Drivers of 1/8 and 1/10 scale cars, and builders of small walking robots, need a high-voltage digital servo that turns a horn to a commanded angle and holds it there. It runs straight from a two-cell lithium pack. It steers heavy wheels through mud and water, mostly holding or making short moves. A jammed wheel must not burn it out, and a horn turned by hand with the power off must not damage it.

It replaces servos of the standard size, so the panel, horn and receiver are given. It is a middle-priced product: buyers compare prices, but pay for torque and sealing.

The maker builds small electromechanical drives. It has machining, gear cutting, moulding and assembly, and the usual suppliers of castings, pressings, sintered parts, heat treatment, plating, circuit boards and catalogue parts.

| Item | Target or limit |
|---|---|
| Peak torque at 8.4 V | 3.9 N m |
| Working load | 65 N on a 20 mm horn (1.3 N m), held without pause in air at 25 °C |
| Travel | 180° |
| Speed, no load, 8.4 V | 60° in 0.20 s or less |
| Supply; command | 5.0 to 8.4 V; pulse of 0.5 to 2.5 ms |
| Panel | opening 41 x 20.5 mm; four M4 screws on 49 x 10 mm |
| Shaft position | 10 mm from the middle of the opening |
| Room | 31 mm below the panel's face, 18 mm above it, 60 mm long |
| Horn | 25-tooth spline, 5.9 mm over the tips; M3 x 6 screw |
| Receiver | three 0.64 mm square pins at 2.54 mm pitch |
| Mass | 80 g or less |
| Sealing | IP68 |
| Volume | 50,000 a year |

**Design reasoning**

### What 3.9 N m does inside a 20 mm case

The peak torque is 195 N on a 20 mm horn. At the last gear, with a pitch radius of 8.5 mm, it is 3.9 / 0.0085 = 459 N round the pitch circle. The working load is a third of that. So I size the last gears and the stops for a stall, and the output bearings and the heat for 1.3 N m held.

### A motor that stands up

In a 20.5 mm opening, a motor 17 mm across leaves about 1.6 mm of wall on each side. I take a coreless one, 17 x 20 mm, giving 19 mN m at 5.2 A. Lying across the case, its body and shaft need 23.4 mm, which doesn't fit. Lying along the case, it needs a right-angle gear pair. Upright, it needs only spur gears, and the gear train goes on top.

Bridge and lead hold the stall current to about 4.7 A, so the motor gives 19 x 4.7 / 5.2 = 17.2 mN m. I expect the greased train to pass 0.69 of the torque. The ratio must then be at least 3.9 / (0.0172 x 0.69) = 329.

### Four stages on three lines

Three stages would need about 7:1 each. With ten teeth of module 0.5 on the last pinion, its wheel would be 35 mm across. Four stages fit: 55/9 x 47/13 x 49/11 x 34/10 = 335.

The output stands at x = -10. Gears 1 and 3 share a line at x = 1, gear 2 is at x = 10 and the motor at x = 10.5. Gear 2 and the motor nearly coincide, so gear 2 is a cup over a fixed tower, and the motor pinion turns inside the tower. Gear 1 reaches in through a window.

The materials follow the load. Stage 1 is brass on aluminium. Gear 1's pinion and gear 2's wheel are 42CrMo4. Everything after that is case-hardened 16MnCr5. I estimate 690 to 750 MPa at the tooth roots of the last two stages at stall. That is for brief stalls only, and has to be tested.

Fixed pins through the pinions are the usual way. But the second pinion is 2.82 mm across its roots, and a 2 mm pin would leave a wall of 0.4 mm. Pinions 2 and 3 are therefore solid, with ground journals of 2.48 mm in bronze bushes. Gear 1 turns on the long journal of gear 3. At stall about 270 N bends that journal over 3.9 mm, or some 700 MPa at its root before the notch.

### Carrying the shaft

Two ball bearings carry the output: a 6 x 13 x 3.5 inside the gear, on a post of the deck, and a 6 x 12 x 3 in the top cover. Their centres are 8.15 mm apart.

At stall the tooth pushes with 459 / cos 25° = 506 N. The lower bearing takes 413 N of it, against a static rating of 440 N. If the horn's 195 N acts at the shaft's tip in the direction that is worst for each bearing, the lower one sees 573 N and the upper 448 N, against 440 and 295 N. The safety is then 0.77 and 0.66, so such a stall may dent the races. Before release both must give way to bearings rated above these loads. At the working load it is about 2 or more.

### One piece of metal for every seat

An all-plastic case would be cheapest. But heat spreads along a 1.3 mm nylon wall for only about √(0.3 x 0.0013 / 10) = 6 mm, so little more than the patch at the motor would cool it. In aluminium the same sum gives about 150 mm, which is the whole case.

The middle case is therefore 6061, in one piece with the gear deck. The seats of the motor, the potentiometer and the lower ends of all three shaft lines are cut in the same metal, so no joint adds to the gear centres there. The upper ends depend on the top cover's fit on its spigot. A separate deck plate would add a joint below as well.

I mill it from bar and anodise it. A die casting would save metal and spindle time at 50,000 a year, but the seats and sealing steps need cutting anyway, and pores could leak through thin walls. Behind the five outside grooves at each end the wall is down to about 0.7 mm.

The covers are moulded in PA6-GF30, which suits the volume and carries the tabs, bosses and stops without machining. The gears are hobbed. Metal injection moulding typically holds 0.3%, or 0.045 mm on a 15 mm wheel, while I take only 0.01 mm off each tooth for backlash.

### Knowing and limiting the angle

A 5 kΩ potentiometer sits under the deck, and its slit, flatted shaft springs into a slot in the output gear. It reads the output itself, after all the gears. A magnetic sensor on the main board would be over 13 mm below the deck, so it would need a second board.

The track covers 220° and the controller uses 180°. A finger on the gear meets lugs in the top cover at 100° each way, so the wiper stays 10° inside its track when the horn is turned by hand. At 3.9 N m the finger, which touches 7.15 mm from the axis, presses with 545 N on 5.1 mm², or 107 MPa.

### Keeping water out

An O-ring of 0.6 mm cord lies in each seam and is squeezed to 0.45 mm. The shaft's ring sits above the upper bearing and is squeezed 18%. A small ring lies under each screw head. The strain relief is moulded over the lead and squeezed into a notch. Only the covers' rims seat on the case, so no inner face can hold a seam open.

### Heat, board and wires

Holding 1.3 N m needs at most 1.3 / 335 = 3.9 mN m at the motor, or 1.1 A and 2 W. The case has about 0.006 m² of surface and sheds 0.006 x 10 x 45 K = 2.7 W up to 70 °C if all of it is equally warm. The aluminium's 0.0026 m² alone sheds 1.2 W. Moving without pause at full speed against that load would lose at least 7 W, so such work must be brief.

One board lies low beside the motor, between a ledge of the case and the bottom cover's risers, with a foam pad pressing it up. It carries the controller, an H-bridge and a current shunt. The controller is to hold the current to 1.2 A after 1 s of stall, and to cut the motor above 70 °C. Two 24 AWG wires run to the motor and three 30 AWG to the potentiometer. The lead is flat, with three 22 AWG cores and a crimped plug.

### Building it and opening it

The deck bushes, potentiometer and motor go into the middle case first. Gear 1 swings in under the tower, then gear 2, the output gear and gear 3 drop in from above, greased. The top cover, with its bearing and shaft ring, is pushed on over a thin sleeve that covers the spline. The wires are soldered, and the board is laid in the bottom cover. Four M2 x 31 screws from below clamp the stack and form threads in the top cover. Taking them out opens both seams, but the motor and potentiometer are glued in.

### Check against the brief

- **Peak torque:** 17.2 mN m x 335 x 0.69 = 3.98 N m. That is only 2% in hand, and the efficiency is an estimate. To be tested; if it falls short, the ratio must rise. Both output bearings must be replaced by stronger ones first.
- **Working load:** not shown for heat, with 2 W against 1.2 W from the aluminium alone. The covers' share and the hot winding's loss must be worked out, then tested. Bearing safety is about 2.
- **Travel:** met, 180° inside stops 200° apart.
- **Speed:** 20,000 rpm / 335 gives 60° in 0.17 s. Met by calculation.
- **Supply and command:** to be tested; the firmware isn't written.
- **Panel and shaft position:** met. The case is 40.2 x 20.2 mm, with its holes on 49 x 10 mm and its shaft 10 mm from the middle. The lead's soft nose stands 5 mm out, so the servo goes in tilted, lead end first.
- **Room:** met, with 27.4 mm below, 16.0 mm above and 54.2 mm long.
- **Horn and receiver:** met, with 25 teeth 5.9 mm over the tips, an M3 thread 5 mm deep, and three sockets at 2.54 mm for 0.64 mm pins.
- **Mass:** 69 g estimated; to be weighed.
- **IP68:** to be tested, for an hour at the declared depth of 1.5 m. Half an hour at 1 m would earn only IP67.
- **Jam:** not shown until the current limit is programmed and tested. Repeated stalls wear the last two stages; their fatigue, gear 3's journal and the winding's heat must be worked out before release.
- **Turning by hand:** not yet met, and to be tested. Damp nylon stands about 110 MPa, so a full-torque push on a stop leaves nothing in hand, and the lug may yield at its root corner. The stops have no buffer, so a load that spins the unpowered motor up must be caught by the linkage. A bare horn has none, so before release the lugs must get a steel insert that spreads the finger's push over more nylon, and the board must short the motor whenever the power is off, so that it brakes the hand. The insert, the lugs and the gear teeth must still be worked out for the shock that is left. The model below has neither change yet.
- **Cost and volume:** not costed, and the machine hours for 50,000 cases a year aren't worked out. The milled case is the first thing to question.

design.py (build123d, millimetres) builds the pieces and their assembly, and ends with product, the parts list, where each made piece names the folder of its shop programs. Its other words: bodies: what moves as one, the first standing still; joins: how the copies of a body hold; joints: a tree, each at 0 in the pose drawn; flexible: thin and springy; stops: copies that meet at the end of a range; couples: gears, screws, belts and cables; cables: drawn only; order: each copy with the way it comes from, and how far; show: about six seconds of the product at work; stands: false if it is held, hung or bolted down; mounted: what a wall, door or bench holds; part_of: the larger machine; in_place: wound, tied or threaded where it sits; yearly: how many are made in a year; spec: the ratings, loads, sizes and flows of such a product; turn: leaves its place by turning; drives: what moves each axis; tools: tool points with their payload. Part 1 of 2:

FILE: design.py
"""Standard-size, high-voltage digital servo. 3.9 N m, 180 degrees, 5.0 to 8.4 V."""

import math
from collections import namedtuple

from build123d import *


# ---- Case: the three pieces are drawn where they stand in the servo
CASE_L, CASE_W, CASE_R = 40.2, 20.2, 1.5
LOWER_SEAM, UPPER_SEAM = 5.4, 27.4
SCREW_PITCH = (35.2, 15.2)
SCREW_CLEAR = 2.1
REGISTER_L, REGISTER_W, REGISTER_R = 38, 18, 1.4  # the middle case's spigot above and its rebate below
SPIGOT_Z, REBATE_DEPTH = 28.9, 4.3  # the top cover is pushed onto the spigot without play
GASKET_CORD, GASKET_STEP_W, GASKET_STEP_H = 0.6, 0.7, 0.45  # 25% squeeze
DRAFT = 1
CORE_DRAFT, LEAD_IN, SMALL_LEAD_IN = 0.6, 0.3, 0.15  # the small one where a wall or a bush has no room for more
INSIDE_R = 0.3  # in the mouldings

# ---- Axes, along x
OUTPUT_X = -10
CENTRE_X = OUTPUT_X + 11
IDLER_X = CENTRE_X + 9
MOTOR_X = CENTRE_X + 9.5
TRAVEL = 90  # each way: the controller's limit
STOP_ANGLE = 100  # each way: the hard stop, which keeps the potentiometer's wiper 10 degrees inside its track

# ---- Middle case
CASE_WALL, ROOM_CORNER_R, ROOM_Z = 1.3, 3.1, 21.2  # the room's ceiling closes the centre seat against the electronics
POT_POCKET_L, POT_POCKET_W = 17.5, 12
GROOVE_COUNT, GROOVE_PITCH, GROOVE_W, GROOVE_DEPTH = 5, 3.2, 1.5, 0.4
GROOVE_Z, GROOVE_END, GROOVE_RUNOUT_R = 8.9, 9.1, 6  # underside of the lowest; where they run out, from the middle

# ---- Top cover
TAB_SPAN, TAB_T, TAB_BOW, TAB_R, TAB_EDGE, TAB_BLEND = 54.2, 2.5, 0.3, 1, 0.25, 0.2
MOUNT_PITCH, MOUNT_D, MOUNT_SLOT = (49, 10), 4.5, 2.8  # standard-size servo mount
EJECTOR_MARKS, EJECTOR_DEPTH = ((4, 22.4, 0), (2.6, 21.7, 8.4), (2.6, 21.7, -8.4)), 0.08  # under each tab: diameter, x, y
SHOULDER_Z, SHOULDER_R = 36.7, 0.5
CONE_R, CONE_ANGLE = 10, 30
SLOPE_X, SLOPE_DROP, SLOPE_RADIUS = 14.3, 3.1, 22
PLATEAU_Z, PLATEAU_R, PLATEAU_END, PLATEAU_CORNER, PLATEAU_BEVEL = 38.3, 8.8, 14, 1.3, 0.9
BOSS_STEPS, BOSS_EDGE, BOSS_ROOT_R = ((13, 39), (10.9, 39.8)), 0.25, 0.4  # diameter, top
LABEL_X, LABEL_L, LABEL_W, LABEL_R, LABEL_T = 5.9, 13, 13.6, 0.5, 0.2
LABEL_RECESS, LABEL_MARGIN = 0.25, 0.2
GATE_D, GATE_DEPTH, GATE_PIP, TAB_DIMPLE_X = 2.2, 0.4, 0.8, 23.9
SHAFT_HOLE_D = 6.2
ROOF_Z, ROOF_CORE_X, ROOF_CORE_W, ROOF_CORE_H = 35.2, (-1, 13), 15.4, 1.5  # the roof is cored out beside the bushes
BUSH_BOSS_D, SCREW_BOSS_D = 8.4, 4.2
BOSS_Z = SPIGOT_Z + 0.1  # the screw bosses end clear of the spigot: only the rim seats
PILOT_D, PILOT_DEPTH = 1.7, 4.7  # for the thread-forming case screws
SEAL_BORE_D, SEAL_BORE_H = 7.3, 0.95
SEAT_FLARE, SEAT_FLARE_H = 0.15, 0.5  # lead-in of the bearing's seat
LUG_T, LUG_R, LUG_ROOM_R = 7.5, 6.25, 7.9  # the two stop lugs, and how near they come to the axes of the output and of gear 3

# ---- Bottom cover
CUTBACK_L, CUTBACK_W, CUTBACK_H, CUTBACK_R, BOTTOM_EDGE = 4.7, 4.9, 2.1, 1.8, 0.5
FLOOR_T, LIP_T, LIP_H, CUTBACK_WALL = 1.3, 0.9, 1, 0.8
LIP_PLAY, LIP_GAP_SIDE, LIP_GAP_END = 0.1, 6, 8.5  # across the rebate; the gaps where the motor comes up to the wall
MOTOR_ROOM = 0.2  # round the motor
HEAD_SEAL_D, HEAD_SEAL_H = 3.1, 0.4
RISER_X, RISER_L = (-14, 2), 2.5  # four risers on the lip shut the board in under the case's ledge
PAD_X, PAD_L, PAD_W, PAD_R, PAD_T = -4.7, 5, 11, 1, 3  # foam under the board
PAD_SQUEEZE, STAND_WALL = 0.9, 0.8  # the stand presses the pad, and so the board, against the case

# ---- Motor, 17 x 20 coreless
MOTOR_D, MOTOR_L, MOTOR_NOSE_D, MOTOR_NOSE_H = 17, 20, 5, 0.8
MOTOR_SHAFT_D, MOTOR_SHAFT_L, MOTOR_SCREW_PITCH, MOTOR_THREAD_DEPTH = 1.5, 3.4, 12, 3.5
MOTOR_TAG_X, MOTOR_TAG_Y, MOTOR_TAG_H = -4, 4.5, 1.2
MOTOR_SEAT_D, MOTOR_PILOT_D = MOTOR_D + 0.03, MOTOR_NOSE_D + 0.02

# ---- Potentiometer, 11 mm
POT_D, POT_H, POT_EAR_W, POT_EAR_T, POT_COLLAR_D, POT_COLLAR_H = 11, 4.5, 3, 0.8, 4, 1
POT_SHAFT_D, POT_FLATS, POT_SHAFT_L = 3, 2, 9.2
POT_SLIT_W, POT_FLATS_L = 0.4, 2.5  # the flatted end is slit into two springy tongues
POT_LUG_PITCH, POT_LUG_Y, POT_LUG_H = 2, -3.6, 1.5

# ---- Gears. 55/9 x 47/13 x 49/11 x 34/10 = 335; the shifts of the two fast stages leave them more backlash
Gear = namedtuple("Gear", "module teeth shift tip_d")
MOTOR_PINION, FIRST_WHEEL = Gear(0.3, 9, 0.45, 3.5), Gear(0.3, 55, -0.85, 16.6)
FIRST_PINION, SECOND_WHEEL = Gear(0.3, 13, 0.5, 4.75), Gear(0.3, 47, -0.55, 14.35)
SECOND_PINION, THIRD_WHEEL = Gear(0.3, 11, 0.45, 4.1), Gear(0.3, 49, -0.45, 15)
THIRD_PINION, OUTPUT_WHEEL = Gear(0.5, 10, 0.4, 6.3), Gear(0.5, 34, -0.4, 17.6)
PRESSURE_ANGLE, BACKLASH = 25, 0.01  # off the thickness of each tooth
FIRST_WHEEL_T, SECOND_WHEEL_T, THIRD_WHEEL_T, OUTPUT_T = 0.8, 2, 2.4, 4.5
FIRST_PINION_CHAMFER = 0.5  # on its upper tips, which pass under the teeth of the output wheel
CUP_D, CUP_BORE, CUP_TOP_T = 10.6, 8.5, 1.5
STUB = 0.45  # modules of tooth left outside the pitch circle where a pinion sits in its wheel
PRESS, BOND_GAP = 0.02, 0.02  # interference in a soft hub; play for retaining compound in a hardened one

# ---- Pivots: gears 2 and 3 have their own ground journals in bronze bushes, and gear 1 turns on the long one of gear 3
BUSH_BORE = 2.5
PIVOT_D, GEAR_BORE = BUSH_BORE - 0.02, BUSH_BORE + 0.01
PIVOT_CHAMFER, SECOND_PIVOT_R, THIRD_PIVOT_R = 0.2, 0.1, 0.3  # at the tips, and at the roots
BUSH_D, BUSH_L = 6, 2.2  # moulded into the top cover
BUSH_WAIST_D, BUSH_WAIST_L = 5.2, 0.6  # keys it into the plastic
DECK_BUSH_D, DECK_BUSH_L, FLANGE_D, FLANGE_T = 4, 1.25, 5, 0.2  # pressed into the middle case up to its flange

# ---- Heights of the gear train, from the deck up
FACE_GAP, END_FLOAT, THRUST_PROUD = 0.2, 0.1, 0.2  # between wheels; of each shaft; of a pinion below its wheel's face
DECK_Z, TRAY_Z = 23.1, 24.4  # underside and top of the deck, which is one with the middle case
MOTOR_PINION_Z, MOTOR_PINION_L = 24.2, 2
FIRST_Z = TRAY_Z + FLANGE_T
SECOND_Z = FIRST_Z + FIRST_WHEEL_T + FACE_GAP
THIRD_Z = OUTPUT_Z = SECOND_Z + SECOND_WHEEL_T + FACE_GAP
THIRD_WHEEL_Z = OUTPUT_Z + OUTPUT_T + FACE_GAP
GEARS_TOP = THIRD_WHEEL_Z + THIRD_WHEEL_T
CUP_H = THIRD_WHEEL_Z - FACE_GAP - END_FLOAT - SECOND_Z
SECOND_PINION_Z = SECOND_Z + CUP_H - CUP_TOP_T - THRUST_PROUD
TOWER_Z = SECOND_PINION_Z - FLANGE_T
FIRST_PINION_L, SECOND_PINION_L, THIRD_PINION_L = THIRD_Z - FIRST_Z, GEARS_TOP - SECOND_PINION_Z, GEARS_TOP - THIRD_Z
UPPER_PIVOT_L, SECOND_PIVOT_L, THIRD_PIVOT_L = 2.1, 1.6, FIRST_PINION_L + 1.6  # into the cover, and down into the deck
DECK_BUSHES = [(CENTRE_X, 0, TRAY_Z), (IDLER_X, 0, TOWER_Z)]
COVER_BUSHES = [(x, 0, GEARS_TOP + END_FLOAT) for x in (CENTRE_X, IDLER_X)]

# ---- Output gear
HUB_D, HUB_R = 6.6, 0.3
SPLINE_TEETH, SPLINE_D, SPLINE_ROOT_D, SPLINE_LAND = 25, 5.9, 5.3, 0.12  # 25T servo horn spline
SPLINE_Z, TIP_Z, TIP_CHAMFER = 39.8, 43.4, 0.4
HORN_R = 20  # at which the payload is rated
SPLINE_RELIEF = 0.5  # groove that the broach's edge and its chips run out in
HORN_THREAD, HORN_THREAD_DEPTH, HORN_DRILL_D, HORN_DRILL_DEPTH = 3, 5, 2.5, 6  # for an M3 x 6 horn screw
BEARING_BORE = 6
LOWER_BEARING_D, LOWER_BEARING_W, LOWER_RING_D = 13, 3.5, 8  # 618/6, open; the outside of its inner ring
UPPER_BEARING_D, UPPER_BEARING_W, UPPER_RING_D = 12, 3, 7.7  # MR126, open
SKIRT_D, SKIRT_H = 15, 1  # under the wheel, round the lower bearing
LOWER_BEARING_Z, UPPER_BEARING_Z = OUTPUT_Z - SKIRT_H, ROOF_Z
HUB_Z = UPPER_BEARING_Z - END_FLOAT
JOURNAL_D, POST_D = BEARING_BORE - 0.005, BEARING_BORE - 0.01  # the inner rings are pushed on by hand
LOWER_SEAT_D, UPPER_SEAT_D = LOWER_BEARING_D - 0.01, UPPER_BEARING_D - 0.05  # the outer rings are pressed in, up to a shoulder
LOWER_RELIEF_D, UPPER_RELIEF_D, RING_RELIEF_H = 11, 9, 0.2  # so that the shoulders touch the outer rings only
STOP_W, STOP_R, STOP_Z, STOP_BLEND_R = 3.6, 8.5, 34.8, 3.1  # the stop finger on the wheel, three teeth wide
KEY_SLOT_L, KEY_SLOT_W, KEY_SLOT_DEPTH = 4.4, POT_FLATS - 0.04, 2  # the potentiometer's tongues spring in it without play, and can slide
SHAFT_SEAL_BORE, SHAFT_SEAL_CORD, HEAD_SEAL_CORD = 5.8, 0.8, 0.5
SEAL_LEAD_L, SEAL_LEAD_ANGLE = 0.45, 20  # the journal's lead-in for the shaft seal, to ISO 3601-2; tumbling rounds its edges
SEAL_LEAD_D = JOURNAL_D - 2 * SEAL_LEAD_L * math.tan(math.radians(SEAL_LEAD_ANGLE))

# ---- Deck of the middle case
TRAY_R, TOWER_D, WINDOW_H = 8.45, 8, 3  # room for gears 1 and 2; the tower bridges the motor pinion, and gear 1 reaches in by its window
WHEEL_ROOM_R, WHEEL_GAP_W = 9.05, 7  # round the output wheel; the spigot is cut down where that would leave it too thin
SKIRT_ROOM_R, SKIRT_ROOM_Z, POST_SHOULDER_D, POST_BORE = 8, 26.5, 7.6, 3.2
CENTRE_SEAT_Z = 21.9  # floor of the centre bush's blind seat
POT_SCREW_PITCH, POT_SEAT_D, POT_SEAT_H = 14.2, 4.05, 1.2
MOTOR_SCREW_SEAT_D, MOTOR_SCREW_Z = 4, 24.1

# ---- Screws
SCREW_D, SCREW_HEAD_D, SCREW_HEAD_H, SCREW_KEY = 2, 3.5, 1.2, 1.5
SCREW_L, SCREW_THREAD_L = 31, 6
SMALL_D, SMALL_L, SMALL_PITCH, SMALL_CLEAR = 1.6, 4, 0.35, 1.8  # M1.6 x 4, for the motor and the potentiometer
PAN_HEAD_D, PAN_HEAD_H, PAN_CROSS = 3.2, 1.3, (1.6, 0.4)  # ISO 7045
CAP_HEAD_D, CAP_HEAD_H, CAP_KEY = 3, 1.6, 1.5  # ISO 4762

# ---- Board
BOARD_T, BOARD_PLAY, BOARD_END = 1, 0.15, 4
BOARD_Z = LOWER_SEAM + REBATE_DEPTH - BOARD_T
LEAD_HOLES, LEAD_HOLE_D = [(-14.4, y) for y in (2.1, 0, -2.1)], 0.9  # ground, supply, signal
POT_HOLES, POT_HOLE_D = [(x, -7.2) for x in (-12.6, -11, -9.4)], 0.6
MOTOR_HOLES, MOTOR_HOLE_D = [(0.4, y) for y in (6, -6)], 0.9

# ---- Lead
CORE_D, CORE_WEB = 1.2, 0.5
MOTOR_WIRE_D, POT_WIRE_D, WIRE_BEND_R = 0.9, 0.6, 3.5
RELIEF_NECK, RELIEF_FLANGE, RELIEF_FLANGE_T, RELIEF_BEVEL = (5, 2.6), (6.6, 4), 1, 0.3  # width, height
LEAD_Z = LOWER_SEAM - RELIEF_NECK[1] / 2
RELIEF_ROOT, RELIEF_TIP, RELIEF_NOSE_L, RELIEF_R = (5.6, 3.3), (4.9, 2.5), 4, 0.6
RELIEF_SQUEEZE = 0.15  # on each face of the neck
PLUG_L, PLUG_W, PLUG_T, PLUG_PITCH = 14, 7.9, 2.6, 2.54  # JR servo plug, for 0.64 square pins
PLUG_WINDOW_X, PLUG_WINDOW_L, PLUG_LATCH_L, PLUG_GRIP_L, PLUG_GRIP_H = 4, 2, 2.6, 5, 0.25
CONTACT_W, CONTACT_L, CONTACT_X = 1.6, 11.5, 0.8
PLUG_AT, PLUG_TURN = (-84.7, -5.4, 3.3), (-34, -7, -2)
TIE_X, TIE_Z, TIE_R, TIE_W, TIE_T, TIE_TAIL = -57.4, 6.2, 4, 2.3, 0.6, 6.4
HANK_NEAR, HANK_FAR = (-37, 0, 6.2), (-71.8, 0.5, 6.6)  # centres of the hank's two bights
HANK_R, HANK_UNDER = 3.8, 2.3  # radius of the inner turn; height at which the lead passes under the hank

UP = (Align.CENTER, Align.CENTER, Align.MIN)
DOWN = (Align.CENTER, Align.CENTER, Align.MAX)
SCREWS = [(sx * SCREW_PITCH[0] / 2, sy * SCREW_PITCH[1] / 2) for sx in (-1, 1) for sy in (-1, 1)]
MOTOR_SCREWS = [(MOTOR_X, s * MOTOR_SCREW_PITCH / 2) for s in (-1, 1)]
POT_SCREWS = [(OUTPUT_X, s * POT_SCREW_PITCH / 2) for s in (-1, 1)]
RIM = (CASE_L - REGISTER_L) / 2


def level(z):
    return Plane.XY.offset(z)


def polar(r, degrees):
    return r * math.cos(math.radians(degrees)), r * math.sin(math.radians(degrees))


# ---- Involute teeth


def root_d(gear):
    return gear.module * (gear.teeth - 2.5 + 2 * gear.shift)


def stub_d(gear):
    return gear.module * (gear.teeth + 2 * STUB)


def flank(gear, inner_d, outer_d, thinning):
    """(radius, half the tooth's width in degrees) from inner_d to outer_d."""
    alpha = math.radians(PRESSURE_ANGLE)
    base_r = gear.module * gear.teeth / 2 * math.cos(alpha)
    at_pitch = (math.pi / 2 + 2 * gear.shift * math.tan(alpha) - thinning / gear.module) / gear.teeth
    points = []
    for k in range(5):
        r = (inner_d + (outer_d - inner_d) * k / 4) / 2
        roll = math.acos(min(base_r / r, 1))
        points.append((r, math.degrees(at_pitch + math.tan(alpha) - alpha - math.tan(roll) + roll)))
    return points


def teeth_sketch(gear):
    """The outline of a spur gear, with a tooth on +x."""
    points = flank(gear, root_d(gear), gear.tip_d, BACKLASH)
    (root_r, root_half), (tip_r, tip_half), pitch = points[0], points[-1], 360 / gear.teeth
    with BuildSketch() as outline:
        with BuildLine():
            for k in range(gear.teeth):
                a = k * pitch
                Spline([polar(r, a - half) for r, half in points])
                ThreePointArc(polar(tip_r, a - tip_half), polar(tip_r, a), polar(tip_r, a + tip_half))
                Spline([polar(r, a + half) for r, half in reversed(points)])
                ThreePointArc(polar(root_r, a + root_half), polar(root_r, a + pitch / 2), polar(root_r, a + pitch - root_half))
        make_face()
    return outline.sketch


def meshed(its_pinion, its_wheel, wheel_turn, heading):
    """The turn at which a pinion meshes with its wheel; heading leads from the wheel's axis to the pinion's."""
    return (heading + 180 + ((heading - wheel_turn) * its_wheel.teeth + 180) / its_pinion.teeth) % (360 / its_pinion.teeth)


def serration_bore(pinion):
    """The hole that is drilled in a wheel before it is broached."""
    return round(root_d(pinion) + 0.7 * pinion.module, 1)


def serration(pinion, tight):
    """Corners of the broached hole that takes a pinion's stub teeth."""
    points = flank(pinion, serration_bore(pinion), stub_d(pinion) - tight, BACKLASH + tight)[::2]
    tooth = [(r, -half) for r, half in points] + points[::-1]
    return [polar(r, k * 360 / pinion.teeth + a) for k in range(pinion.teeth) for r, a in tooth]


def serration_sketch(pinion, tight):
    """The broached hole: six corners to a tooth, round at tip and root."""
    corners = serration(pinion, tight)
    with BuildSketch() as hole:
        with BuildLine():
            for k in range(0, len(corners), 6):
                Polyline(corners[k:k + 3])
                RadiusArc(corners[k + 2], corners[k + 3], -(stub_d(pinion) - tight) / 2)
                Polyline(corners[k + 3:k + 6])
                RadiusArc(corners[k + 5], corners[(k + 6) % len(corners)], -serration_bore(pinion) / 2)
        make_face()
    return hole.sketch


def spline_outline():
    """Corners of the output's vee teeth."""
    pitch, half_land = 360 / SPLINE_TEETH, math.degrees(SPLINE_LAND / SPLINE_D)
    tooth = [(SPLINE_ROOT_D / 2, -pitch / 2), (SPLINE_D / 2, -half_land), (SPLINE_D / 2, half_land)]
    return [polar(r, k * pitch + a) for k in range(SPLINE_TEETH) for r, a in tooth]


# ---- Case


def electronics_room():
    """Round about the potentiometer, and up to the motor's wall."""
    radius = CASE_W / 2 - CASE_WALL
    with BuildSketch() as room:
        with Locations((OUTPUT_X, 0)):
            Circle(radius)
            Rectangle(MOTOR_X - OUTPUT_X, 2 * radius, align=(Align.MIN, Align.CENTER))
        with Locations((MOTOR_X, 0)):
            Circle(MOTOR_D / 2 + CASE_WALL, mode=Mode.SUBTRACT)
        fillet(room.vertices().group_by(Axis.X)[-1], ROOM_CORNER_R)
    return room.sketch


def gasket_step():
    with BuildSketch() as step:
        RectangleRounded(REGISTER_L + 2 * GASKET_STEP_W, REGISTER_W + 2 * GASKET_STEP_W, REGISTER_R + GASKET_STEP_W)
    return step.sketch


def groove_sketch():
    """One pair of grooves, round both ends of the case."""
    run_out = math.sqrt(GROOVE_DEPTH * (2 * GROOVE_RUNOUT_R - GROOVE_DEPTH))
    with BuildSketch() as grooves:
        Rectangle(CASE_L + 2, CASE_W + 2)
        RectangleRounded(CASE_L - 2 * GROOVE_DEPTH, CASE_W - 2 * GROOVE_DEPTH, CASE_R - GROOVE_DEPTH, mode=Mode.SUBTRACT)
        Rectangle(2 * (GROOVE_END + run_out), CASE_W + 2, mode=Mode.SUBTRACT)
        with GridLocations(2 * (GROOVE_END + run_out), CASE_W + 2 * (GROOVE_RUNOUT_R - GROOVE_DEPTH), 2, 2):
            Circle(GROOVE_RUNOUT_R)
    return grooves.sketch


def bore(diameter, depth, lead_in):
    """The room of a hole that goes up from z = 0, with a chamfered mouth."""
    with BuildPart() as hole:
        Cylinder(diameter / 2, depth, align=UP)
        Cone(diameter / 2 + lead_in, diameter / 2, lead_in, align=UP)
    return hole.part


def make_middle_case():
    """Case and gear deck in one: the seats of the motor, the potentiometer and all three shafts are cut in the same metal."""
    window_z = TRAY_Z + WINDOW_H
    with BuildPart() as case:
        with BuildSketch(level(LOWER_SEAM)):
            RectangleRounded(CASE_L, CASE_W, CASE_R)
        extrude(amount=UPPER_SEAM - LOWER_SEAM)
        with BuildSketch(level(UPPER_SEAM)):  # spigot: it locates the top cover, and the gasket is stretched round it
            RectangleRounded(REGISTER_L, REGISTER_W, REGISTER_R)
        extrude(amount=SPIGOT_Z - UPPER_SEAM)
        chamfer(case.edges().group_by(Axis.Z)[-1], SMALL_LEAD_IN)

        with BuildSketch(level(OUTPUT_Z - FACE_GAP)):  # room for the output wheel and its skirt
            with Locations((OUTPUT_X, 0)):
                Circle(WHEEL_ROOM_R)
                Rectangle(WHEEL_GAP_W, CASE_W)
                Rectangle(CASE_W, WHEEL_GAP_W)
        extrude(amount=TOWER_Z - OUTPUT_Z, mode=Mode.SUBTRACT)
        with Locations((OUTPUT_X, 0, SKIRT_ROOM_Z)):  # post for the lower bearing
            Cylinder(SKIRT_ROOM_R, TOWER_Z - SKIRT_ROOM_Z, align=UP, mode=Mode.SUBTRACT)
            Cylinder(POST_SHOULDER_D / 2, LOWER_BEARING_Z - SKIRT_ROOM_Z, align=UP)
            Cylinder(POST_D / 2, TOWER_Z - SKIRT_ROOM_Z, align=UP)
        chamfer(case.edges().group_by(Axis.Z)[-1], LEAD_IN)
        with BuildSketch(level(TRAY_Z)):  # tray; it hollows the post where gear 1 passes
            SlotCenterPoint(((CENTRE_X + IDLER_X) / 2, 0), (IDLER_X, 0), 2 * TRAY_R)
        extrude(amount=TOWER_Z - TRAY_Z, mode=Mode.SUBTRACT)
        with Locations((IDLER_X, 0, TRAY_Z)):  # tower
            Cylinder(TOWER_D / 2, TOWER_Z - TRAY_Z, align=UP)
        with BuildSketch(level(TRAY_Z)):  # its window
            with Locations((CENTRE_X, 0)):
                Circle(TRAY_R)
            with Locations((IDLER_X, 0)):
                Circle(TOWER_D / 2 + 1, mode=Mode.INTERSECT)
        extrude(amount=WINDOW_H, mode=Mode.SUBTRACT)
        for (x, y, z), floor in zip(DECK_BUSHES, (CENTRE_SEAT_Z, window_z)):
            seat = bore(DECK_BUSH_D, z - floor, SMALL_LEAD_IN)
            with Locations(Location((x, y, z), (180, 0, 0))):
                add(seat, mode=Mode.SUBTRACT)

        with BuildSketch(level(LOWER_SEAM)):  # rebate for the board and the bottom cover's lip
            RectangleRounded(REGISTER_L, REGISTER_W, REGISTER_R)
        extrude(amount=REBATE_DEPTH, mode=Mode.SUBTRACT)
        step, room = gasket_step(), electronics_room()
        with BuildSketch(level(LOWER_SEAM)):
            add(step)
        extrude(amount=GASKET_STEP_H, mode=Mode.SUBTRACT)
        chamfer(case.faces().filter_by(Plane.XY).sort_by(Axis.Z)[1].inner_wires()[0].edges(), SMALL_LEAD_IN)
        with BuildSketch(level(LOWER_SEAM)):
            add(room)
        extrude(amount=ROOM_Z - LOWER_SEAM, mode=Mode.SUBTRACT)
        with BuildSketch(level(LOWER_SEAM)):  # pocket for the potentiometer, and the motor's seat
            with Locations((OUTPUT_X, 0)):
                SlotOverall(POT_POCKET_L, POT_POCKET_W, rotation=90)
            with Locations((MOTOR_X, 0)):
                Circle(MOTOR_SEAT_D / 2)
        extrude(amount=DECK_Z - LOWER_SEAM, mode=Mode.SUBTRACT)
        for x, diameter, depth in ((MOTOR_X, MOTOR_PILOT_D, window_z - DECK_Z), (OUTPUT_X, POT_SEAT_D, POT_SEAT_H), (OUTPUT_X, POST_BORE, TOWER_Z - DECK_Z)):
            seat = bore(diameter, depth, SMALL_LEAD_IN)
            with Locations((x, 0, DECK_Z)):
                add(seat, mode=Mode.SUBTRACT)

        for places, diameter, bottom, top in ((SCREWS, SCREW_CLEAR, LOWER_SEAM, SPIGOT_Z), (POT_SCREWS, SMALL_D, DECK_Z, SKIRT_ROOM_Z),
                                              (MOTOR_SCREWS, SMALL_CLEAR, DECK_Z, TRAY_Z), (MOTOR_SCREWS, MOTOR_SCREW_SEAT_D, MOTOR_SCREW_Z, TRAY_Z)):
            with Locations([(x, y, bottom) for x, y in places]):
                Cylinder(diameter / 2, top - bottom, align=UP, mode=Mode.SUBTRACT)
        grooves = groove_sketch()
        with BuildSketch(*[level(GROOVE_Z + k * GROOVE_PITCH) for k in range(GROOVE_COUNT)]):
            add(grooves)
        extrude(amount=GROOVE_W, mode=Mode.SUBTRACT)
    return case.part


def hood(length, width, corner, z, top, cone_r, slope_x, end_z, shoulder_r, draft_angle):
    """A drafted box whose top falls away in a cone round the shaft and in a slope at the far end."""
    with BuildPart() as box:
        with BuildSketch(level(z)):
            RectangleRounded(length, width, corner)
        extrude(amount=top - z, taper=draft_angle)
        with BuildSketch(Plane.YZ.offset(OUTPUT_X)):
            Polygon((cone_r, top), (CASE_W, top - (CASE_W - cone_r) * math.tan(math.radians(CONE_ANGLE))), (CASE_W, top), align=None)
        revolve(axis=Axis((OUTPUT_X, 0, 0), (0, 0, 1)), revolution_arc=180, mode=Mode.SUBTRACT)
        with BuildSketch(Plane.XZ):
            with BuildLine():
                RadiusArc((slope_x, top), (length / 2, end_z), SLOPE_RADIUS)
                Polyline((length / 2, end_z), (length / 2, top), (slope_x, top))
            make_face()
        extrude(amount=width, both=True, mode=Mode.SUBTRACT)
        walls = [f for f in box.faces() if abs(f.normal_at().Z) < 0.1]
        fillet([e for f in walls for e in f.edges() if e.bounding_box().min.Z > z + 1], shoulder_r)
    return box.part


def gear_room():
    """The hollow of the top cover, with its bosses and stop lugs left standing."""
    lug_z = THIRD_WHEEL_Z + END_FLOAT
    with BuildPart() as room:
        add(hood(REGISTER_L, REGISTER_W, REGISTER_R, BOSS_Z, ROOF_Z, CONE_R - 0.6, SLOPE_X + 0.7, SHOULDER_Z - SLOPE_DROP - 0.8, INSIDE_R, CORE_DRAFT))
        with BuildSketch(level(BOSS_Z)):  # screw bosses, hollowed where the output wheel passes
            with Locations(SCREWS):
                Circle(SCREW_BOSS_D / 2)
            with Locations((OUTPUT_X, 0)):
                Circle(WHEEL_ROOM_R, mode=Mode.SUBTRACT)
        extrude(amount=ROOF_Z - BOSS_Z, taper=-CORE_DRAFT, mode=Mode.SUBTRACT)
        with BuildSketch(level(lug_z)):  # stop lugs, square to the finger; each runs on along the wall as a buttress
            for side in (1, -1):
                with Locations(Location((OUTPUT_X, 0), side * (180 - STOP_ANGLE)) * Location((0, -side * (STOP_W + LUG_T) / 2))):
                    Rectangle(CASE_W, LUG_T, align=(Align.MIN, Align.CENTER))
            with Locations((OUTPUT_X, 0)):
                Circle(LUG_R, mode=Mode.SUBTRACT)
            with Locations((CENTRE_X, 0)):
                Circle(LUG_ROOM_R, mode=Mode.SUBTRACT)
        extrude(amount=ROOF_Z - lug_z, mode=Mode.SUBTRACT)
        with BuildSketch(level(ROOF_Z)) as cores:
            with Locations((sum(ROOF_CORE_X) / 2, 0)):
                Rectangle(ROOF_CORE_X[1] - ROOF_CORE_X[0], ROOF_CORE_W)
                Rectangle(CASE_L, BUSH_BOSS_D, mode=Mode.SUBTRACT)
            fillet(cores.vertices(), 3 * INSIDE_R)
        extrude(amount=ROOF_CORE_H, taper=DRAFT)
        fillet(room.edges().group_by(Axis.Z)[-1], INSIDE_R)
        with BuildSketch(level(BOSS_Z)):  # register for the spigot, without draft
            RectangleRounded(REGISTER_L, REGISTER_W, REGISTER_R)
        extrude(amount=UPPER_SEAM - BOSS_Z)
    return room.part


def plateau():
    """A bevelled pad, half round about the shaft and square at the far end."""
    with BuildPart() as pad:
        with BuildSketch(level(SHOULDER_Z)) as plan:
            with Locations((OUTPUT_X, 0)):
                Circle(PLATEAU_R)
                Rectangle(PLATEAU_END - OUTPUT_X, 2 * PLATEAU_R, align=(Align.MIN, Align.CENTER))
            fillet(plan.vertices().group_by(Axis.X)[-1], PLATEAU_CORNER)
        extrude(amount=PLATEAU_Z - SHOULDER_Z)
        chamfer(pad.edges().group_by(Axis.Z)[-1], PLATEAU_BEVEL)
    return pad.part


def bush_body():
    """A pin bush before it is bored: the room that it takes in the moulding."""
    with BuildPart() as body:
        Cylinder(BUSH_D / 2, BUSH_L, align=UP)
        with BuildSketch(level(BUSH_L / 2)):
            Circle(BUSH_D)
            Circle(BUSH_WAIST_D / 2, mode=Mode.SUBTRACT)
        extrude(amount=BUSH_WAIST_L / 2, both=True, mode=Mode.SUBTRACT)
    return body.part


def make_top_cover():
    tab_top, corner_x = UPPER_SEAM + TAB_T, TAB_SPAN / 2 - TAB_BOW
    with BuildPart() as cover:
        with BuildSketch(level(UPPER_SEAM)) as tabs:
            with BuildLine():
                for s in (1, -1):
                    ThreePointArc((s * corner_x, -CASE_W / 2), (s * TAB_SPAN / 2, 0), (s * corner_x, CASE_W / 2))
                    Line((-corner_x, s * CASE_W / 2), (corner_x, s * CASE_W / 2))
            make_face()
            fillet(tabs.vertices(), TAB_R)
            with GridLocations(*MOUNT_PITCH, 2, 2):
                Circle(MOUNT_D / 2, mode=Mode.SUBTRACT)
            with GridLocations(TAB_SPAN, MOUNT_PITCH[1], 2, 2):
                Rectangle(MOUNT_D, MOUNT_SLOT, mode=Mode.SUBTRACT)
            fillet([v for v in tabs.vertices() if abs(v.X) > MOUNT_PITCH[0] / 2 and abs(v.Y) < CASE_W / 2 - 2 * TAB_R], TAB_EDGE)
        extrude(amount=TAB_T)
        fillet(cover.edges().group_by(Axis.Z)[-1], TAB_BLEND)
        add(hood(CASE_L, CASE_W, CASE_R, tab_top - TAB_BLEND, SHOULDER_Z, CONE_R, SLOPE_X, SHOULDER_Z - SLOPE_DROP, SHOULDER_R, DRAFT))
        add(plateau())
        for diameter, top in BOSS_STEPS:
            with Locations((OUTPUT_X, 0, PLATEAU_Z)):
                Cylinder(diameter / 2, top - PLATEAU_Z, align=UP)
            fillet(cover.edges().group_by(Axis.Z)[-1], BOSS_EDGE)
        fillet(cover.faces().filter_by(Plane.XY).sort_by(Axis.Z)[-3].inner_wires()[0].edges(), BOSS_ROOT_R)
        with BuildSketch(level(PLATEAU_Z)):  # label recess
            with Locations((LABEL_X, 0)):
                RectangleRounded(LABEL_L + 2 * LABEL_MARGIN, LABEL_W + 2 * LABEL_MARGIN, LABEL_R + LABEL_MARGIN)
        extrude(amount=-LABEL_RECESS, mode=Mode.SUBTRACT)
        with Locations((TAB_DIMPLE_X, 0, tab_top - GATE_DEPTH)):  # dimple
            Cylinder(GATE_D / 2, GATE_DEPTH, align=UP, mode=Mode.SUBTRACT)
            Cone(GATE_PIP / 2 + 0.1, GATE_PIP / 2, GATE_DEPTH / 2, align=UP)
        for diameter, x, y in EJECTOR_MARKS:
            with Locations((x, y, UPPER_SEAM), (-x, y, UPPER_SEAM)):
                Cylinder(diameter / 2, EJECTOR_DEPTH, align=UP, mode=Mode.SUBTRACT)

        add(gear_room(), mode=Mode.SUBTRACT)
        step = gasket_step()
        with BuildSketch(level(UPPER_SEAM)):
            add(step)
        extrude(amount=GASKET_STEP_H, mode=Mode.SUBTRACT)
        chamfer(cover.faces().filter_by(Plane.XY).group_by(Axis.Z)[2][0].inner_wires()[0].edges(), SMALL_LEAD_IN)
        with Locations((OUTPUT_X, 0, ROOF_Z)):  # bearing seat, relief, seal bore, shaft hole
            Cylinder(UPPER_SEAT_D / 2, UPPER_BEARING_W, align=UP, mode=Mode.SUBTRACT)
            Cone(UPPER_BEARING_D / 2 + SEAT_FLARE, UPPER_BEARING_D / 2 - SEAT_FLARE, SEAT_FLARE_H, align=UP, mode=Mode.SUBTRACT)
            Cylinder(UPPER_RELIEF_D / 2, UPPER_BEARING_W + RING_RELIEF_H, align=UP, mode=Mode.SUBTRACT)
            Cylinder(SEAL_BORE_D / 2, UPPER_BEARING_W + SEAL_BORE_H, align=UP, mode=Mode.SUBTRACT)
            Cylinder(SHAFT_HOLE_D / 2, TIP_Z - ROOF_Z, align=UP, mode=Mode.SUBTRACT)
        bush, pilot = bush_body(), bore(PILOT_D, PILOT_DEPTH, SMALL_LEAD_IN)
        with Locations(COVER_BUSHES):
            add(bush, mode=Mode.SUBTRACT)
        with Locations([(x, y, BOSS_Z) for x, y in SCREWS]):
            add(pilot, mode=Mode.SUBTRACT)
    return cover.part


def make_bottom_cover():
    lip_l, lip_w, lip_top = REGISTER_L - LIP_PLAY, REGISTER_W - LIP_PLAY, LOWER_SEAM + LIP_H
    block_top = CUTBACK_H + CUTBACK_WALL
    with BuildPart() as cover:
        with BuildSketch(level(LOWER_SEAM)):
            RectangleRounded(CASE_L, CASE_W, CASE_R)
        extrude(amount=-LOWER_SEAM, taper=DRAFT)
        with BuildSketch():  # the corners are cut back for the screw heads
            with GridLocations(CASE_L, CASE_W, 2, 2):
                RectangleRounded(2 * CUTBACK_L, 2 * CUTBACK_W, CUTBACK_R)
        extrude(amount=CUTBACK_H, taper=DRAFT, mode=Mode.SUBTRACT)
        fillet(cover.edges().group_by(Axis.Z)[0], BOTTOM_EDGE)
        with BuildSketch(level(LOWER_SEAM)):  # lip: the gasket is stretched round it
            RectangleRounded(lip_l, lip_w, REGISTER_R - LIP_PLAY / 2)
        extrude(amount=LIP_H)
        chamfer(cover.edges().group_by(Axis.Z)[-1], SMALL_LEAD_IN)
        with Locations((MOTOR_X, 0, LOWER_SEAM)):  # it is broken on the straight only, where the motor and the lead pass
            Box(LIP_GAP_SIDE, CASE_W, LIP_H, align=UP, mode=Mode.SUBTRACT)
            Box(CASE_W, LIP_GAP_END, LIP_H, align=UP, mode=Mode.SUBTRACT)
        with BuildSketch(level(lip_top)):
            Rectangle(lip_l - 2 * LIP_T, lip_w - 2 * LIP_T)
            with Locations(SCREWS):
                Circle(SCREW_BOSS_D / 2, mode=Mode.SUBTRACT)
            with Locations((MOTOR_X, 0)):
                Circle(MOTOR_D / 2 + MOTOR_ROOM)
            with Locations((-REGISTER_L / 2, 0)):
                Rectangle(2 * RELIEF_FLANGE_T, RELIEF_FLANGE[0] + 0.4, align=(Align.MIN, Align.CENTER))
        extrude(amount=block_top - lip_top, taper=CORE_DRAFT, mode=Mode.SUBTRACT)
        with BuildSketch(level(block_top)):
            Rectangle(lip_l - 2 * LIP_T - 0.2, lip_w - 2 * LIP_T - 0.2)
            with Locations((-REGISTER_L / 2 + 0.05, 0)):
                Rectangle(2 * RELIEF_FLANGE_T, RELIEF_FLANGE[0] + 0.3, align=(Align.MIN, Align.CENTER))
            with GridLocations(CASE_L, CASE_W, 2, 2):
                RectangleRounded(2 * (CUTBACK_L + CUTBACK_WALL), 2 * (CUTBACK_W + CUTBACK_WALL), CUTBACK_R + CUTBACK_WALL, mode=Mode.SUBTRACT)
        extrude(amount=FLOOR_T - block_top, mode=Mode.SUBTRACT)
        fillet(cover.edges().filter_by_position(Axis.Z, FLOOR_T - 0.01, FLOOR_T + 0.01).filter_by(Plane.XY), INSIDE_R)
        with BuildSketch(level(lip_top - SMALL_LEAD_IN)):  # risers
            with Locations([(x, side * (lip_w - LIP_T) / 2) for x in RISER_X for side in (1, -1)]):
                Rectangle(RISER_L, LIP_T)
        extrude(amount=BOARD_Z - BOARD_PLAY - lip_top + SMALL_LEAD_IN)
        chamfer([e for e in cover.edges().group_by(Axis.Z)[-1] if abs(e.center().Y) > (lip_w - LIP_T / 2) / 2], LEAD_IN)
        stand_top = BOARD_Z - PAD_T + PAD_SQUEEZE
        with BuildSketch(level(stand_top)):  # stand for the pad
            with Locations((PAD_X, 0)):
                RectangleRounded(PAD_L - STAND_WALL, PAD_W - STAND_WALL, PAD_R + 0.2)
        extrude(amount=FLOOR_T - stand_top, taper=-CORE_DRAFT)
        with BuildSketch(level(stand_top)):
            with Locations((PAD_X, 0)):
                RectangleRounded(PAD_L - 3 * STAND_WALL, PAD_W - 3 * STAND_WALL, PAD_R + 0.2 - STAND_WALL)
        extrude(amount=FLOOR_T - stand_top, taper=CORE_DRAFT, mode=Mode.SUBTRACT)
        with Locations((-CASE_L / 2, 0, LOWER_SEAM - RELIEF_NECK[1])):  # notch for the strain relief
            Box(3 * RIM, RELIEF_NECK[0], LOWER_SEAM, align=UP, mode=Mode.SUBTRACT)
        with Locations([(x, y, CUTBACK_H) for x, y in SCREWS]):
            Cylinder(SCREW_CLEAR / 2, lip_top - CUTBACK_H, align=UP, mode=Mode.SUBTRACT)
            Cylinder(HEAD_SEAL_D / 2, HEAD_SEAL_H, align=UP, mode=Mode.SUBTRACT)
        Cylinder(GATE_D / 2 + 0.3, GATE_DEPTH, align=UP, mode=Mode.SUBTRACT)  # dimple round the gate
        with Locations((0, 0, GATE_DEPTH)):
            Cone(GATE_PIP / 2 + 0.1, GATE_PIP / 2 + 0.2, GATE_DEPTH / 2, align=DOWN)
    return cover.part


def make_label():
    with BuildPart() as label:
        with BuildSketch():
            RectangleRounded(LABEL_L, LABEL_W, LABEL_R)
        extrude(amount=LABEL_T)
    return label.part


def make_insulating_pad():
    with BuildPart() as pad:
        with BuildSketch():
            RectangleRounded(PAD_L, PAD_W, PAD_R)
        extrude(amount=PAD_T)
    return pad.part


def lead_length():
    """The length of the flat lead that lies in the strain relief's mould."""
    with BuildPart() as lead:
        with BuildSketch(Plane.YZ):
            with GridLocations(CORE_D, 0, 3, 1):
                Circle(CORE_D / 2)
            Rectangle(2 * CORE_D, CORE_WEB)
        extrude(amount=2 * RELIEF_NOSE_L, both=True)
    return lead.part


def make_strain_relief():
    """It is moulded over the lead, and bonds to it. Its origin lies on the outside of the case, and the nose points to -x."""
    with BuildPart() as relief:
        with BuildSketch(Plane.YZ):
            Rectangle(*[size + 2 * RELIEF_SQUEEZE for size in RELIEF_NECK])
        extrude(amount=RIM)
        with BuildSketch(Plane.YZ.offset(-RELIEF_FLANGE_T), Plane.YZ.offset(RIM)):
            RectangleRounded(*RELIEF_FLANGE, RELIEF_R)
        extrude(amount=RELIEF_FLANGE_T)
        chamfer(relief.edges().group_by(Axis.X)[0], RELIEF_BEVEL)
        for x, size in ((RELIEF_FLANGE_T, RELIEF_ROOT), (RELIEF_FLANGE_T + RELIEF_NOSE_L, RELIEF_TIP)):
            with BuildSketch(Plane.YZ.offset(-x)):
                RectangleRounded(*size, RELIEF_R)
        loft()
        add(lead_length(), mode=Mode.SUBTRACT)
    return relief.part


def board_outline():
    with BuildSketch() as outline:
        with Locations((BOARD_END, 0)):
            Rectangle(REGISTER_L / 2 - BOARD_PLAY + BOARD_END, REGISTER_W - 2 * BOARD_PLAY, align=(Align.MAX, Align.CENTER))
        with Locations(SCREWS[:2]):
            Circle(SCREW_BOSS_D / 2 + BOARD_PLAY, mode=Mode.SUBTRACT)
        with Locations((MOTOR_X, 0)):
            Circle(MOTOR_D / 2 + 2 * BOARD_PLAY, mode=Mode.SUBTRACT)
    return outline.sketch


def make_control_board():
    with BuildPart() as board:
        with BuildSketch():
            add(board_outline())
            for holes, diameter in ((LEAD_HOLES, LEAD_HOLE_D), (POT_HOLES, POT_HOLE_D), (MOTOR_HOLES, MOTOR_HOLE_D)):
                with Locations(holes):
                    Circle(diameter / 2, mode=Mode.SUBTRACT)
        extrude(amount=BOARD_T)
    return board.part


# ---- Gears: the teeth, or the skirt, of each stand on z = 0


def pinion(gear, length, stub_length, stub_on_top):
    """A pinion whose teeth are turned down to stubs at the end where its wheel goes on."""
    with BuildPart() as part:
        Cylinder(stub_d(gear) / 2, length, align=UP)
        chamfer(part.edges().filter_by(GeomType.CIRCLE).sort_by(Axis.Z)[-1 if stub_on_top else 0], SMALL_LEAD_IN)
        with Locations((0, 0, 0 if stub_on_top else stub_length)):
            Cylinder(gear.tip_d, length - stub_length, align=UP)
        extrude(teeth_sketch(gear), amount=length, mode=Mode.INTERSECT)
    return part.part

def pivots(length, lower_length, root_r):
    """The two journals of a pinion, as a spindle through it."""
    with BuildPart() as spindle:
        Cylinder(PIVOT_D / 2 + root_r + 0.02, length, align=UP)
        with Locations((0, 0, -lower_length)):
            Cylinder(PIVOT_D / 2, lower_length + length + UPPER_PIVOT_L, align=UP)
        tip, *roots, other_tip = spindle.edges().filter_by(GeomType.CIRCLE).group_by(SortBy.RADIUS)[0].sort_by(Axis.Z)
        fillet(roots, root_r)
        chamfer([tip, other_tip], PIVOT_CHAMFER)
    return spindle.part


def wheel(gear, thickness, its_pinion, tight):
    with BuildPart() as part:
        with BuildSketch():
            add(teeth_sketch(gear))
            add(serration_sketch(its_pinion, tight), mode=Mode.SUBTRACT)
        extrude(amount=thickness)
    return part.part


def make_motor_pinion():
    with BuildPart() as part:
        extrude(teeth_sketch(MOTOR_PINION), amount=MOTOR_PINION_L)
        Hole((MOTOR_SHAFT_D - PRESS) / 2)
    return part.part


def make_first_pinion():
    hole = bore(GEAR_BORE, FIRST_PINION_L, LEAD_IN)
    with BuildPart() as part:
        add(pinion(FIRST_PINION, FIRST_PINION_L, FIRST_WHEEL_T, False))
        with BuildSketch(Plane.XZ):  # chamfer on the upper tips
            with Locations((FIRST_PINION.tip_d / 2 - FIRST_PINION_CHAMFER, FIRST_PINION_L)):
                Polygon((0, 0), (2 * FIRST_PINION_CHAMFER, -2 * FIRST_PINION_CHAMFER), (2 * FIRST_PINION_CHAMFER, 0), align=None)
        revolve(axis=Axis.Z, mode=Mode.SUBTRACT)
        with Locations(Location((0, 0, FIRST_PINION_L), (180, 0, 0))):
            add(hole, mode=Mode.SUBTRACT)
    return part.part


def make_first_wheel():
    return wheel(FIRST_WHEEL, FIRST_WHEEL_T, FIRST_PINION, PRESS)


def make_second_pinion():
    with BuildPart() as part:
        add(pinion(SECOND_PINION, SECOND_PINION_L, CUP_TOP_T + THRUST_PROUD, False))
        add(pivots(SECOND_PINION_L, SECOND_PIVOT_L, SECOND_PIVOT_R))
    return part.part


def make_second_wheel():
    with BuildPart() as cup:
        with BuildSketch():
            Circle(CUP_D / 2)
            add(serration_sketch(SECOND_PINION, PRESS), mode=Mode.SUBTRACT)
        extrude(amount=CUP_H)
        chamfer(cup.faces().sort_by(Axis.Z)[-1].outer_wire().edges(), LEAD_IN)
        extrude(teeth_sketch(SECOND_WHEEL), amount=SECOND_WHEEL_T)
        Cylinder(CUP_BORE / 2, CUP_H - CUP_TOP_T, align=UP, mode=Mode.SUBTRACT)
    return cup.part


def make_third_pinion():
    with BuildPart() as part:
        add(pinion(THIRD_PINION, THIRD_PINION_L, THIRD_WHEEL_T, True))
        add(pivots(THIRD_PINION_L, THIRD_PIVOT_L, THIRD_PIVOT_R))
    return part.part


def make_third_wheel():
    return wheel(THIRD_WHEEL, THIRD_WHEEL_T, THIRD_PINION, -BOND_GAP)


def stop_finger():
    """The hub with the finger that points to -x at the middle of the travel, before its end is turned."""
    with BuildSketch() as finger:
        Circle(HUB_D / 2)
        Rectangle(STOP_R + 1, STOP_W, align=(Align.MAX, Align.CENTER))
        fillet(finger.vertices().filter_by_position(Axis.X, -HUB_D / 2, 0), STOP_BLEND_R)
    return finger.sketch


def make_output_gear():
    wheel_top, shoulder, spline_from, tip = [z - LOWER_BEARING_Z for z in (OUTPUT_Z + OUTPUT_T, HUB_Z, SPLINE_Z, TIP_Z)]
    slot_z, finger, seat = LOWER_BEARING_W + RING_RELIEF_H, stop_finger(), bore(LOWER_SEAT_D, LOWER_BEARING_W, LEAD_IN)
    with BuildPart() as splined_end:
        with Locations((0, 0, spline_from)):
            Cylinder(SPLINE_D / 2 + 0.01, tip - spline_from, align=UP)
        chamfer(splined_end.edges().sort_by(Axis.Z)[-1], TIP_CHAMFER)
        with BuildSketch():
            Polygon(*spline_outline(), align=None)
        extrude(amount=tip, mode=Mode.INTERSECT)
    with BuildPart() as gear:
        with BuildSketch(level(SKIRT_H)):
            add(teeth_sketch(OUTPUT_WHEEL))
        extrude(amount=OUTPUT_T)
        Cylinder(SKIRT_D / 2, SKIRT_H, align=UP)
        Cylinder(HUB_D / 2, shoulder, align=UP)
        fillet(gear.faces().filter_by(Axis.Z).sort_by(Axis.Z)[-2].inner_wires()[0].edges(), HUB_R)
        with BuildSketch(level(wheel_top)):  # stop finger: the wheel's tooth gaps run on through its end
            add(finger)
            Circle(STOP_R, mode=Mode.INTERSECT)
            add(teeth_sketch(OUTPUT_WHEEL), mode=Mode.INTERSECT)
        extrude(amount=STOP_Z - OUTPUT_Z - OUTPUT_T)
        Cylinder(JOURNAL_D / 2, spline_from - SPLINE_RELIEF - SEAL_LEAD_L, align=UP)
        with Locations((0, 0, spline_from - SPLINE_RELIEF)):  # lead-in: it starts inside the bore of the fitted seal
            Cone(JOURNAL_D / 2, SEAL_LEAD_D / 2, SEAL_LEAD_L, align=DOWN)
        Cylinder(SPLINE_ROOT_D / 2 - 0.02, spline_from, align=UP)
        add(splined_end.part)
        add(seat, mode=Mode.SUBTRACT)
        Cylinder(LOWER_RELIEF_D / 2, slot_z, align=UP, mode=Mode.SUBTRACT)
        with BuildSketch(level(slot_z)):
            SlotOverall(KEY_SLOT_L, KEY_SLOT_W)
        extrude(amount=KEY_SLOT_DEPTH, mode=Mode.SUBTRACT)
        chamfer(gear.faces().filter_by(Axis.Z).filter_by_position(Axis.Z, slot_z - 0.01, slot_z + 0.01)[0].inner_wires()[0].edges(), LEAD_IN)
        with Locations((0, 0, tip)):
            Cone(HORN_THREAD / 2, HORN_THREAD / 2 + 0.2, 0.2, align=DOWN, mode=Mode.SUBTRACT)
            Cylinder(HORN_THREAD / 2, HORN_THREAD_DEPTH, align=DOWN, mode=Mode.SUBTRACT)
            Cylinder(HORN_DRILL_D / 2, HORN_DRILL_DEPTH, align=DOWN, mode=Mode.SUBTRACT)
    return gear.part


def make_pin_bush():
    with BuildPart() as bush:
        add(bush_body())
        add(bore(BUSH_BORE, BUSH_L, LEAD_IN), mode=Mode.SUBTRACT)
    return bush.part


def make_deck_bush():
    """The underside of its flange lies on z = 0."""
    hole = bore(BUSH_BORE, DECK_BUSH_L + FLANGE_T, SMALL_LEAD_IN)
    with BuildPart() as bush:
        Cylinder((DECK_BUSH_D + PRESS) / 2, DECK_BUSH_L, align=DOWN)
        chamfer(bush.edges().sort_by(Axis.Z)[0], SMALL_LEAD_IN)
        Cylinder(FLANGE_D / 2, FLANGE_T, align=UP)
        with Locations(Location((0, 0, FLANGE_T), (180, 0, 0))):
            add(hole, mode=Mode.SUBTRACT)
    return bush.part


# ---- Bought parts


def make_motor_can():
    with BuildPart() as can:
        Cylinder(MOTOR_D / 2, MOTOR_L, align=DOWN)
        chamfer(can.edges().filter_by(GeomType.CIRCLE), 0.4)
        Cylinder(MOTOR_NOSE_D / 2, MOTOR_NOSE_H, align=UP)
        with Locations((0, 0, MOTOR_NOSE_H)):
            Hole(MOTOR_SHAFT_D / 2 + 0.02, MOTOR_L - 1)
        with GridLocations(0, MOTOR_SCREW_PITCH, 1, 2):
            Cylinder(SMALL_D / 2, MOTOR_THREAD_DEPTH, align=DOWN, mode=Mode.SUBTRACT)
        with Locations([(MOTOR_TAG_X, s * MOTOR_TAG_Y, -MOTOR_L) for s in (1, -1)]):  # solder tags
            Box(0.3, 1.5, MOTOR_TAG_H, align=DOWN)
    return can.part


def make_motor_rotor():
    with BuildPart() as rotor:
        with Locations((0, 0, MOTOR_SHAFT_L)):
            Cylinder(MOTOR_SHAFT_D / 2, MOTOR_SHAFT_L + MOTOR_L - 2, align=DOWN)
        chamfer(rotor.edges().sort_by(Axis.Z)[-1], 0.1)
    return rotor.part


def make_potentiometer_body():
    with BuildPart() as body:
        Cylinder(POT_D / 2, POT_H, align=DOWN)
        Cylinder(POT_COLLAR_D / 2, POT_COLLAR_H, align=UP)
        with BuildSketch():  # ears
            SlotCenterToCenter(POT_SCREW_PITCH, POT_EAR_W, rotation=90)
            with GridLocations(0, POT_SCREW_PITCH, 1, 2):
                Circle(SMALL_CLEAR / 2, mode=Mode.SUBTRACT)
        extrude(amount=-POT_EAR_T)
        with Locations((0, 0, POT_COLLAR_H)):
            Hole(POT_SHAFT_D / 2 + 0.02, POT_H)
        with Locations([(k * POT_LUG_PITCH, POT_LUG_Y, -POT_H) for k in (-1, 0, 1)]):
            Box(1, 0.3, POT_LUG_H, align=DOWN)
    return body.part


def make_potentiometer_shaft():
    with BuildPart() as shaft:
        with Locations((0, 0, POT_SHAFT_L)):
            Cylinder(POT_SHAFT_D / 2, POT_SHAFT_L + POT_H - POT_COLLAR_H - 0.1, align=DOWN)
            with GridLocations(0, POT_FLATS + 1, 1, 2):
                Box(POT_SHAFT_D, 1, POT_FLATS_L, align=DOWN, mode=Mode.SUBTRACT)
            chamfer(shaft.edges().group_by(Axis.Z)[-1], LEAD_IN)
            Box(POT_SHAFT_D, POT_SLIT_W, POT_FLATS_L, align=DOWN, mode=Mode.SUBTRACT)
    return shaft.part


def ring(inside, outside, width):
    with BuildPart() as part:
        Cylinder(outside / 2, width, align=UP)
        Hole(inside / 2)
        chamfer(part.edges().filter_by(GeomType.CIRCLE), 0.15)
    return part.part


def make_lower_bearing_inner_ring():
    return ring(BEARING_BORE, LOWER_RING_D, LOWER_BEARING_W)


def make_lower_bearing_outer_ring():
    """With its balls and cage."""
    return ring(LOWER_RING_D + 0.2, LOWER_BEARING_D, LOWER_BEARING_W)


def make_upper_bearing_inner_ring():
    return ring(BEARING_BORE, UPPER_RING_D, UPPER_BEARING_W)


def make_upper_bearing_outer_ring():
    """With its balls and cage."""
    return ring(UPPER_RING_D + 0.2, UPPER_BEARING_D, UPPER_BEARING_W)


def o_ring(inside, cord):
    with BuildPart() as part:
        Torus((inside + cord) / 2, cord / 2)
    return part.part


def make_shaft_seal():
    return o_ring(SHAFT_SEAL_BORE, SHAFT_SEAL_CORD)


def make_screw_seal():
    return o_ring(SCREW_D, HEAD_SEAL_CORD)


def make_seam_gasket():
    """An O-ring, as it lies stretched round the spigot or the lip."""
    with BuildPart() as gasket:
        with BuildSketch(mode=Mode.PRIVATE) as path:
            RectangleRounded(REGISTER_L + GASKET_CORD, REGISTER_W + GASKET_CORD, REGISTER_R + GASKET_CORD / 2)
        with BuildSketch(Plane.XZ):
            with Locations(((REGISTER_L + GASKET_CORD) / 2, 0)):
                Circle(GASKET_CORD / 2)
        sweep(path=path.sketch.wire())
    return gasket.part


def make_case_screw():
    with BuildPart() as screw:
        Cylinder(SCREW_HEAD_D / 2, SCREW_HEAD_H, align=UP)
        fillet(screw.edges().sort_by(Axis.Z)[-1], 0.85)
        Cylinder(SCREW_D / 2, SCREW_L, align=DOWN)
        chamfer(screw.edges().sort_by(Axis.Z)[0], 0.2)
        with BuildSketch(level(SCREW_HEAD_H)):
            RegularPolygon(SCREW_KEY / 2, 6, major_radius=False)
        extrude(amount=-1, mode=Mode.SUBTRACT)
    return screw.part


def make_motor_screw():
    with BuildPart() as screw:
        Cylinder(PAN_HEAD_D / 2, PAN_HEAD_H, align=UP)
        fillet(screw.edges().sort_by(Axis.Z)[-1], 0.6)
        Cylinder(SMALL_D / 2, SMALL_L, align=DOWN)
        chamfer(screw.edges().sort_by(Axis.Z)[0], 0.2)
        with BuildSketch(level(PAN_HEAD_H)):
            Rectangle(*PAN_CROSS)
            Rectangle(*PAN_CROSS, rotation=90)
        extrude(amount=-0.8, mode=Mode.SUBTRACT)
    return screw.part


def make_potentiometer_screw():
    with BuildPart() as screw:
        Cylinder(CAP_HEAD_D / 2, CAP_HEAD_H, align=UP)
        chamfer(screw.edges().sort_by(Axis.Z)[-1], 0.1)
        Cylinder(SMALL_D / 2, SMALL_L, align=DOWN)
        chamfer(screw.edges().sort_by(Axis.Z)[0], 0.2)
        with BuildSketch(level(CAP_HEAD_H)):
            RegularPolygon(CAP_KEY / 2, 6, major_radius=False)
        extrude(amount=-0.9, mode=Mode.SUBTRACT)
    return screw.part


def make_plug_housing():
    """Its nose lies on x = 0, the lead leaves toward +x and the latches face down."""
    along = (Align.MIN, Align.CENTER, Align.CENTER)
    with BuildPart() as housing:
        Box(PLUG_L, PLUG_W, PLUG_T, align=along)
        chamfer(housing.edges().filter_by(Axis.X).group_by(Axis.Z)[-1], 0.5)
        with Locations((PLUG_L - PLUG_GRIP_L, 0, PLUG_GRIP_H / 2)):
            Box(PLUG_GRIP_L, PLUG_W, PLUG_T + PLUG_GRIP_H, align=along)
        for y in (-PLUG_PITCH, 0, PLUG_PITCH):
            with Locations((0, y, 0)):
                Box(PLUG_L, 1, 1, align=along, mode=Mode.SUBTRACT)
            with Locations((CONTACT_X, y, 0)):
                Box(PLUG_L, CONTACT_W + 0.1, CONTACT_W + 0.1, align=along, mode=Mode.SUBTRACT)
            with Locations((PLUG_WINDOW_X, y, -PLUG_T / 2)):  # window, and the latch behind it
                Box(PLUG_WINDOW_L + PLUG_LATCH_L, CONTACT_W + 0.1, PLUG_T - CONTACT_W, align=along, mode=Mode.SUBTRACT)
            with Locations((PLUG_WINDOW_X + PLUG_WINDOW_L, y, -PLUG_T / 2)):
                Box(PLUG_LATCH_L, 1.1, (PLUG_T - CONTACT_W - 0.1) / 2, align=(Align.MIN, Align.CENTER, Align.MIN))
    return housing.part


def make_plug_contact():
    along = (Align.MIN, Align.CENTER, Align.CENTER)
    with BuildPart() as contact:
        Box(CONTACT_L, CONTACT_W, CONTACT_W, align=along)
        Box(CONTACT_L, CORE_D + 0.05, CORE_D + 0.05, align=along, mode=Mode.SUBTRACT)
        with Locations((PLUG_WINDOW_X + PLUG_WINDOW_L - CONTACT_X, 0, -CONTACT_W / 2)):  # barb, in front of the latch
            Box(1, 1, 0.35, align=(Align.MAX, Align.CENTER, Align.MAX))
    return contact.part


def make_twist_tie():
    """Two turns about z, and the ends twisted together."""
    pitch = TIE_W + 0.2
    with BuildPart() as tie:
        with BuildLine() as turns:
            Helix(pitch, 2 * pitch, TIE_R, center=(0, 0, -pitch), lefthand=True)
        with BuildSketch(Plane.XZ):
            with Locations((TIE_R, -pitch)):
                SlotOverall(TIE_W, TIE_T, rotation=90)
        sweep(path=turns.line, is_frenet=True)
        for k in range(9):
            with BuildSketch(level(TIE_TAIL * (k - 1) / 8)):
                with Locations((TIE_R + 0.3 + math.sin(k * math.pi / 10), 0)):
                    Ellipse(TIE_W / 2 + 0.2 - k * 0.03, TIE_T + 0.2, rotation=90 + 40 * k)
        loft()
    return tie.part


# ---- Wiring

PLUG = Location(PLUG_AT, PLUG_TURN)


def bight(centre, radius, start):
    """Half a turn of the lead, standing on edge: (place, heading, roll)."""
    return [(Vector(centre) + Vector(*polar(radius, start - a)), start - a - 90, -90) for a in (0, 45, 90, 135, 180)]


def through_tie(k, heading):
    return Vector(TIE_X, k * CORE_D, TIE_Z), heading, -90
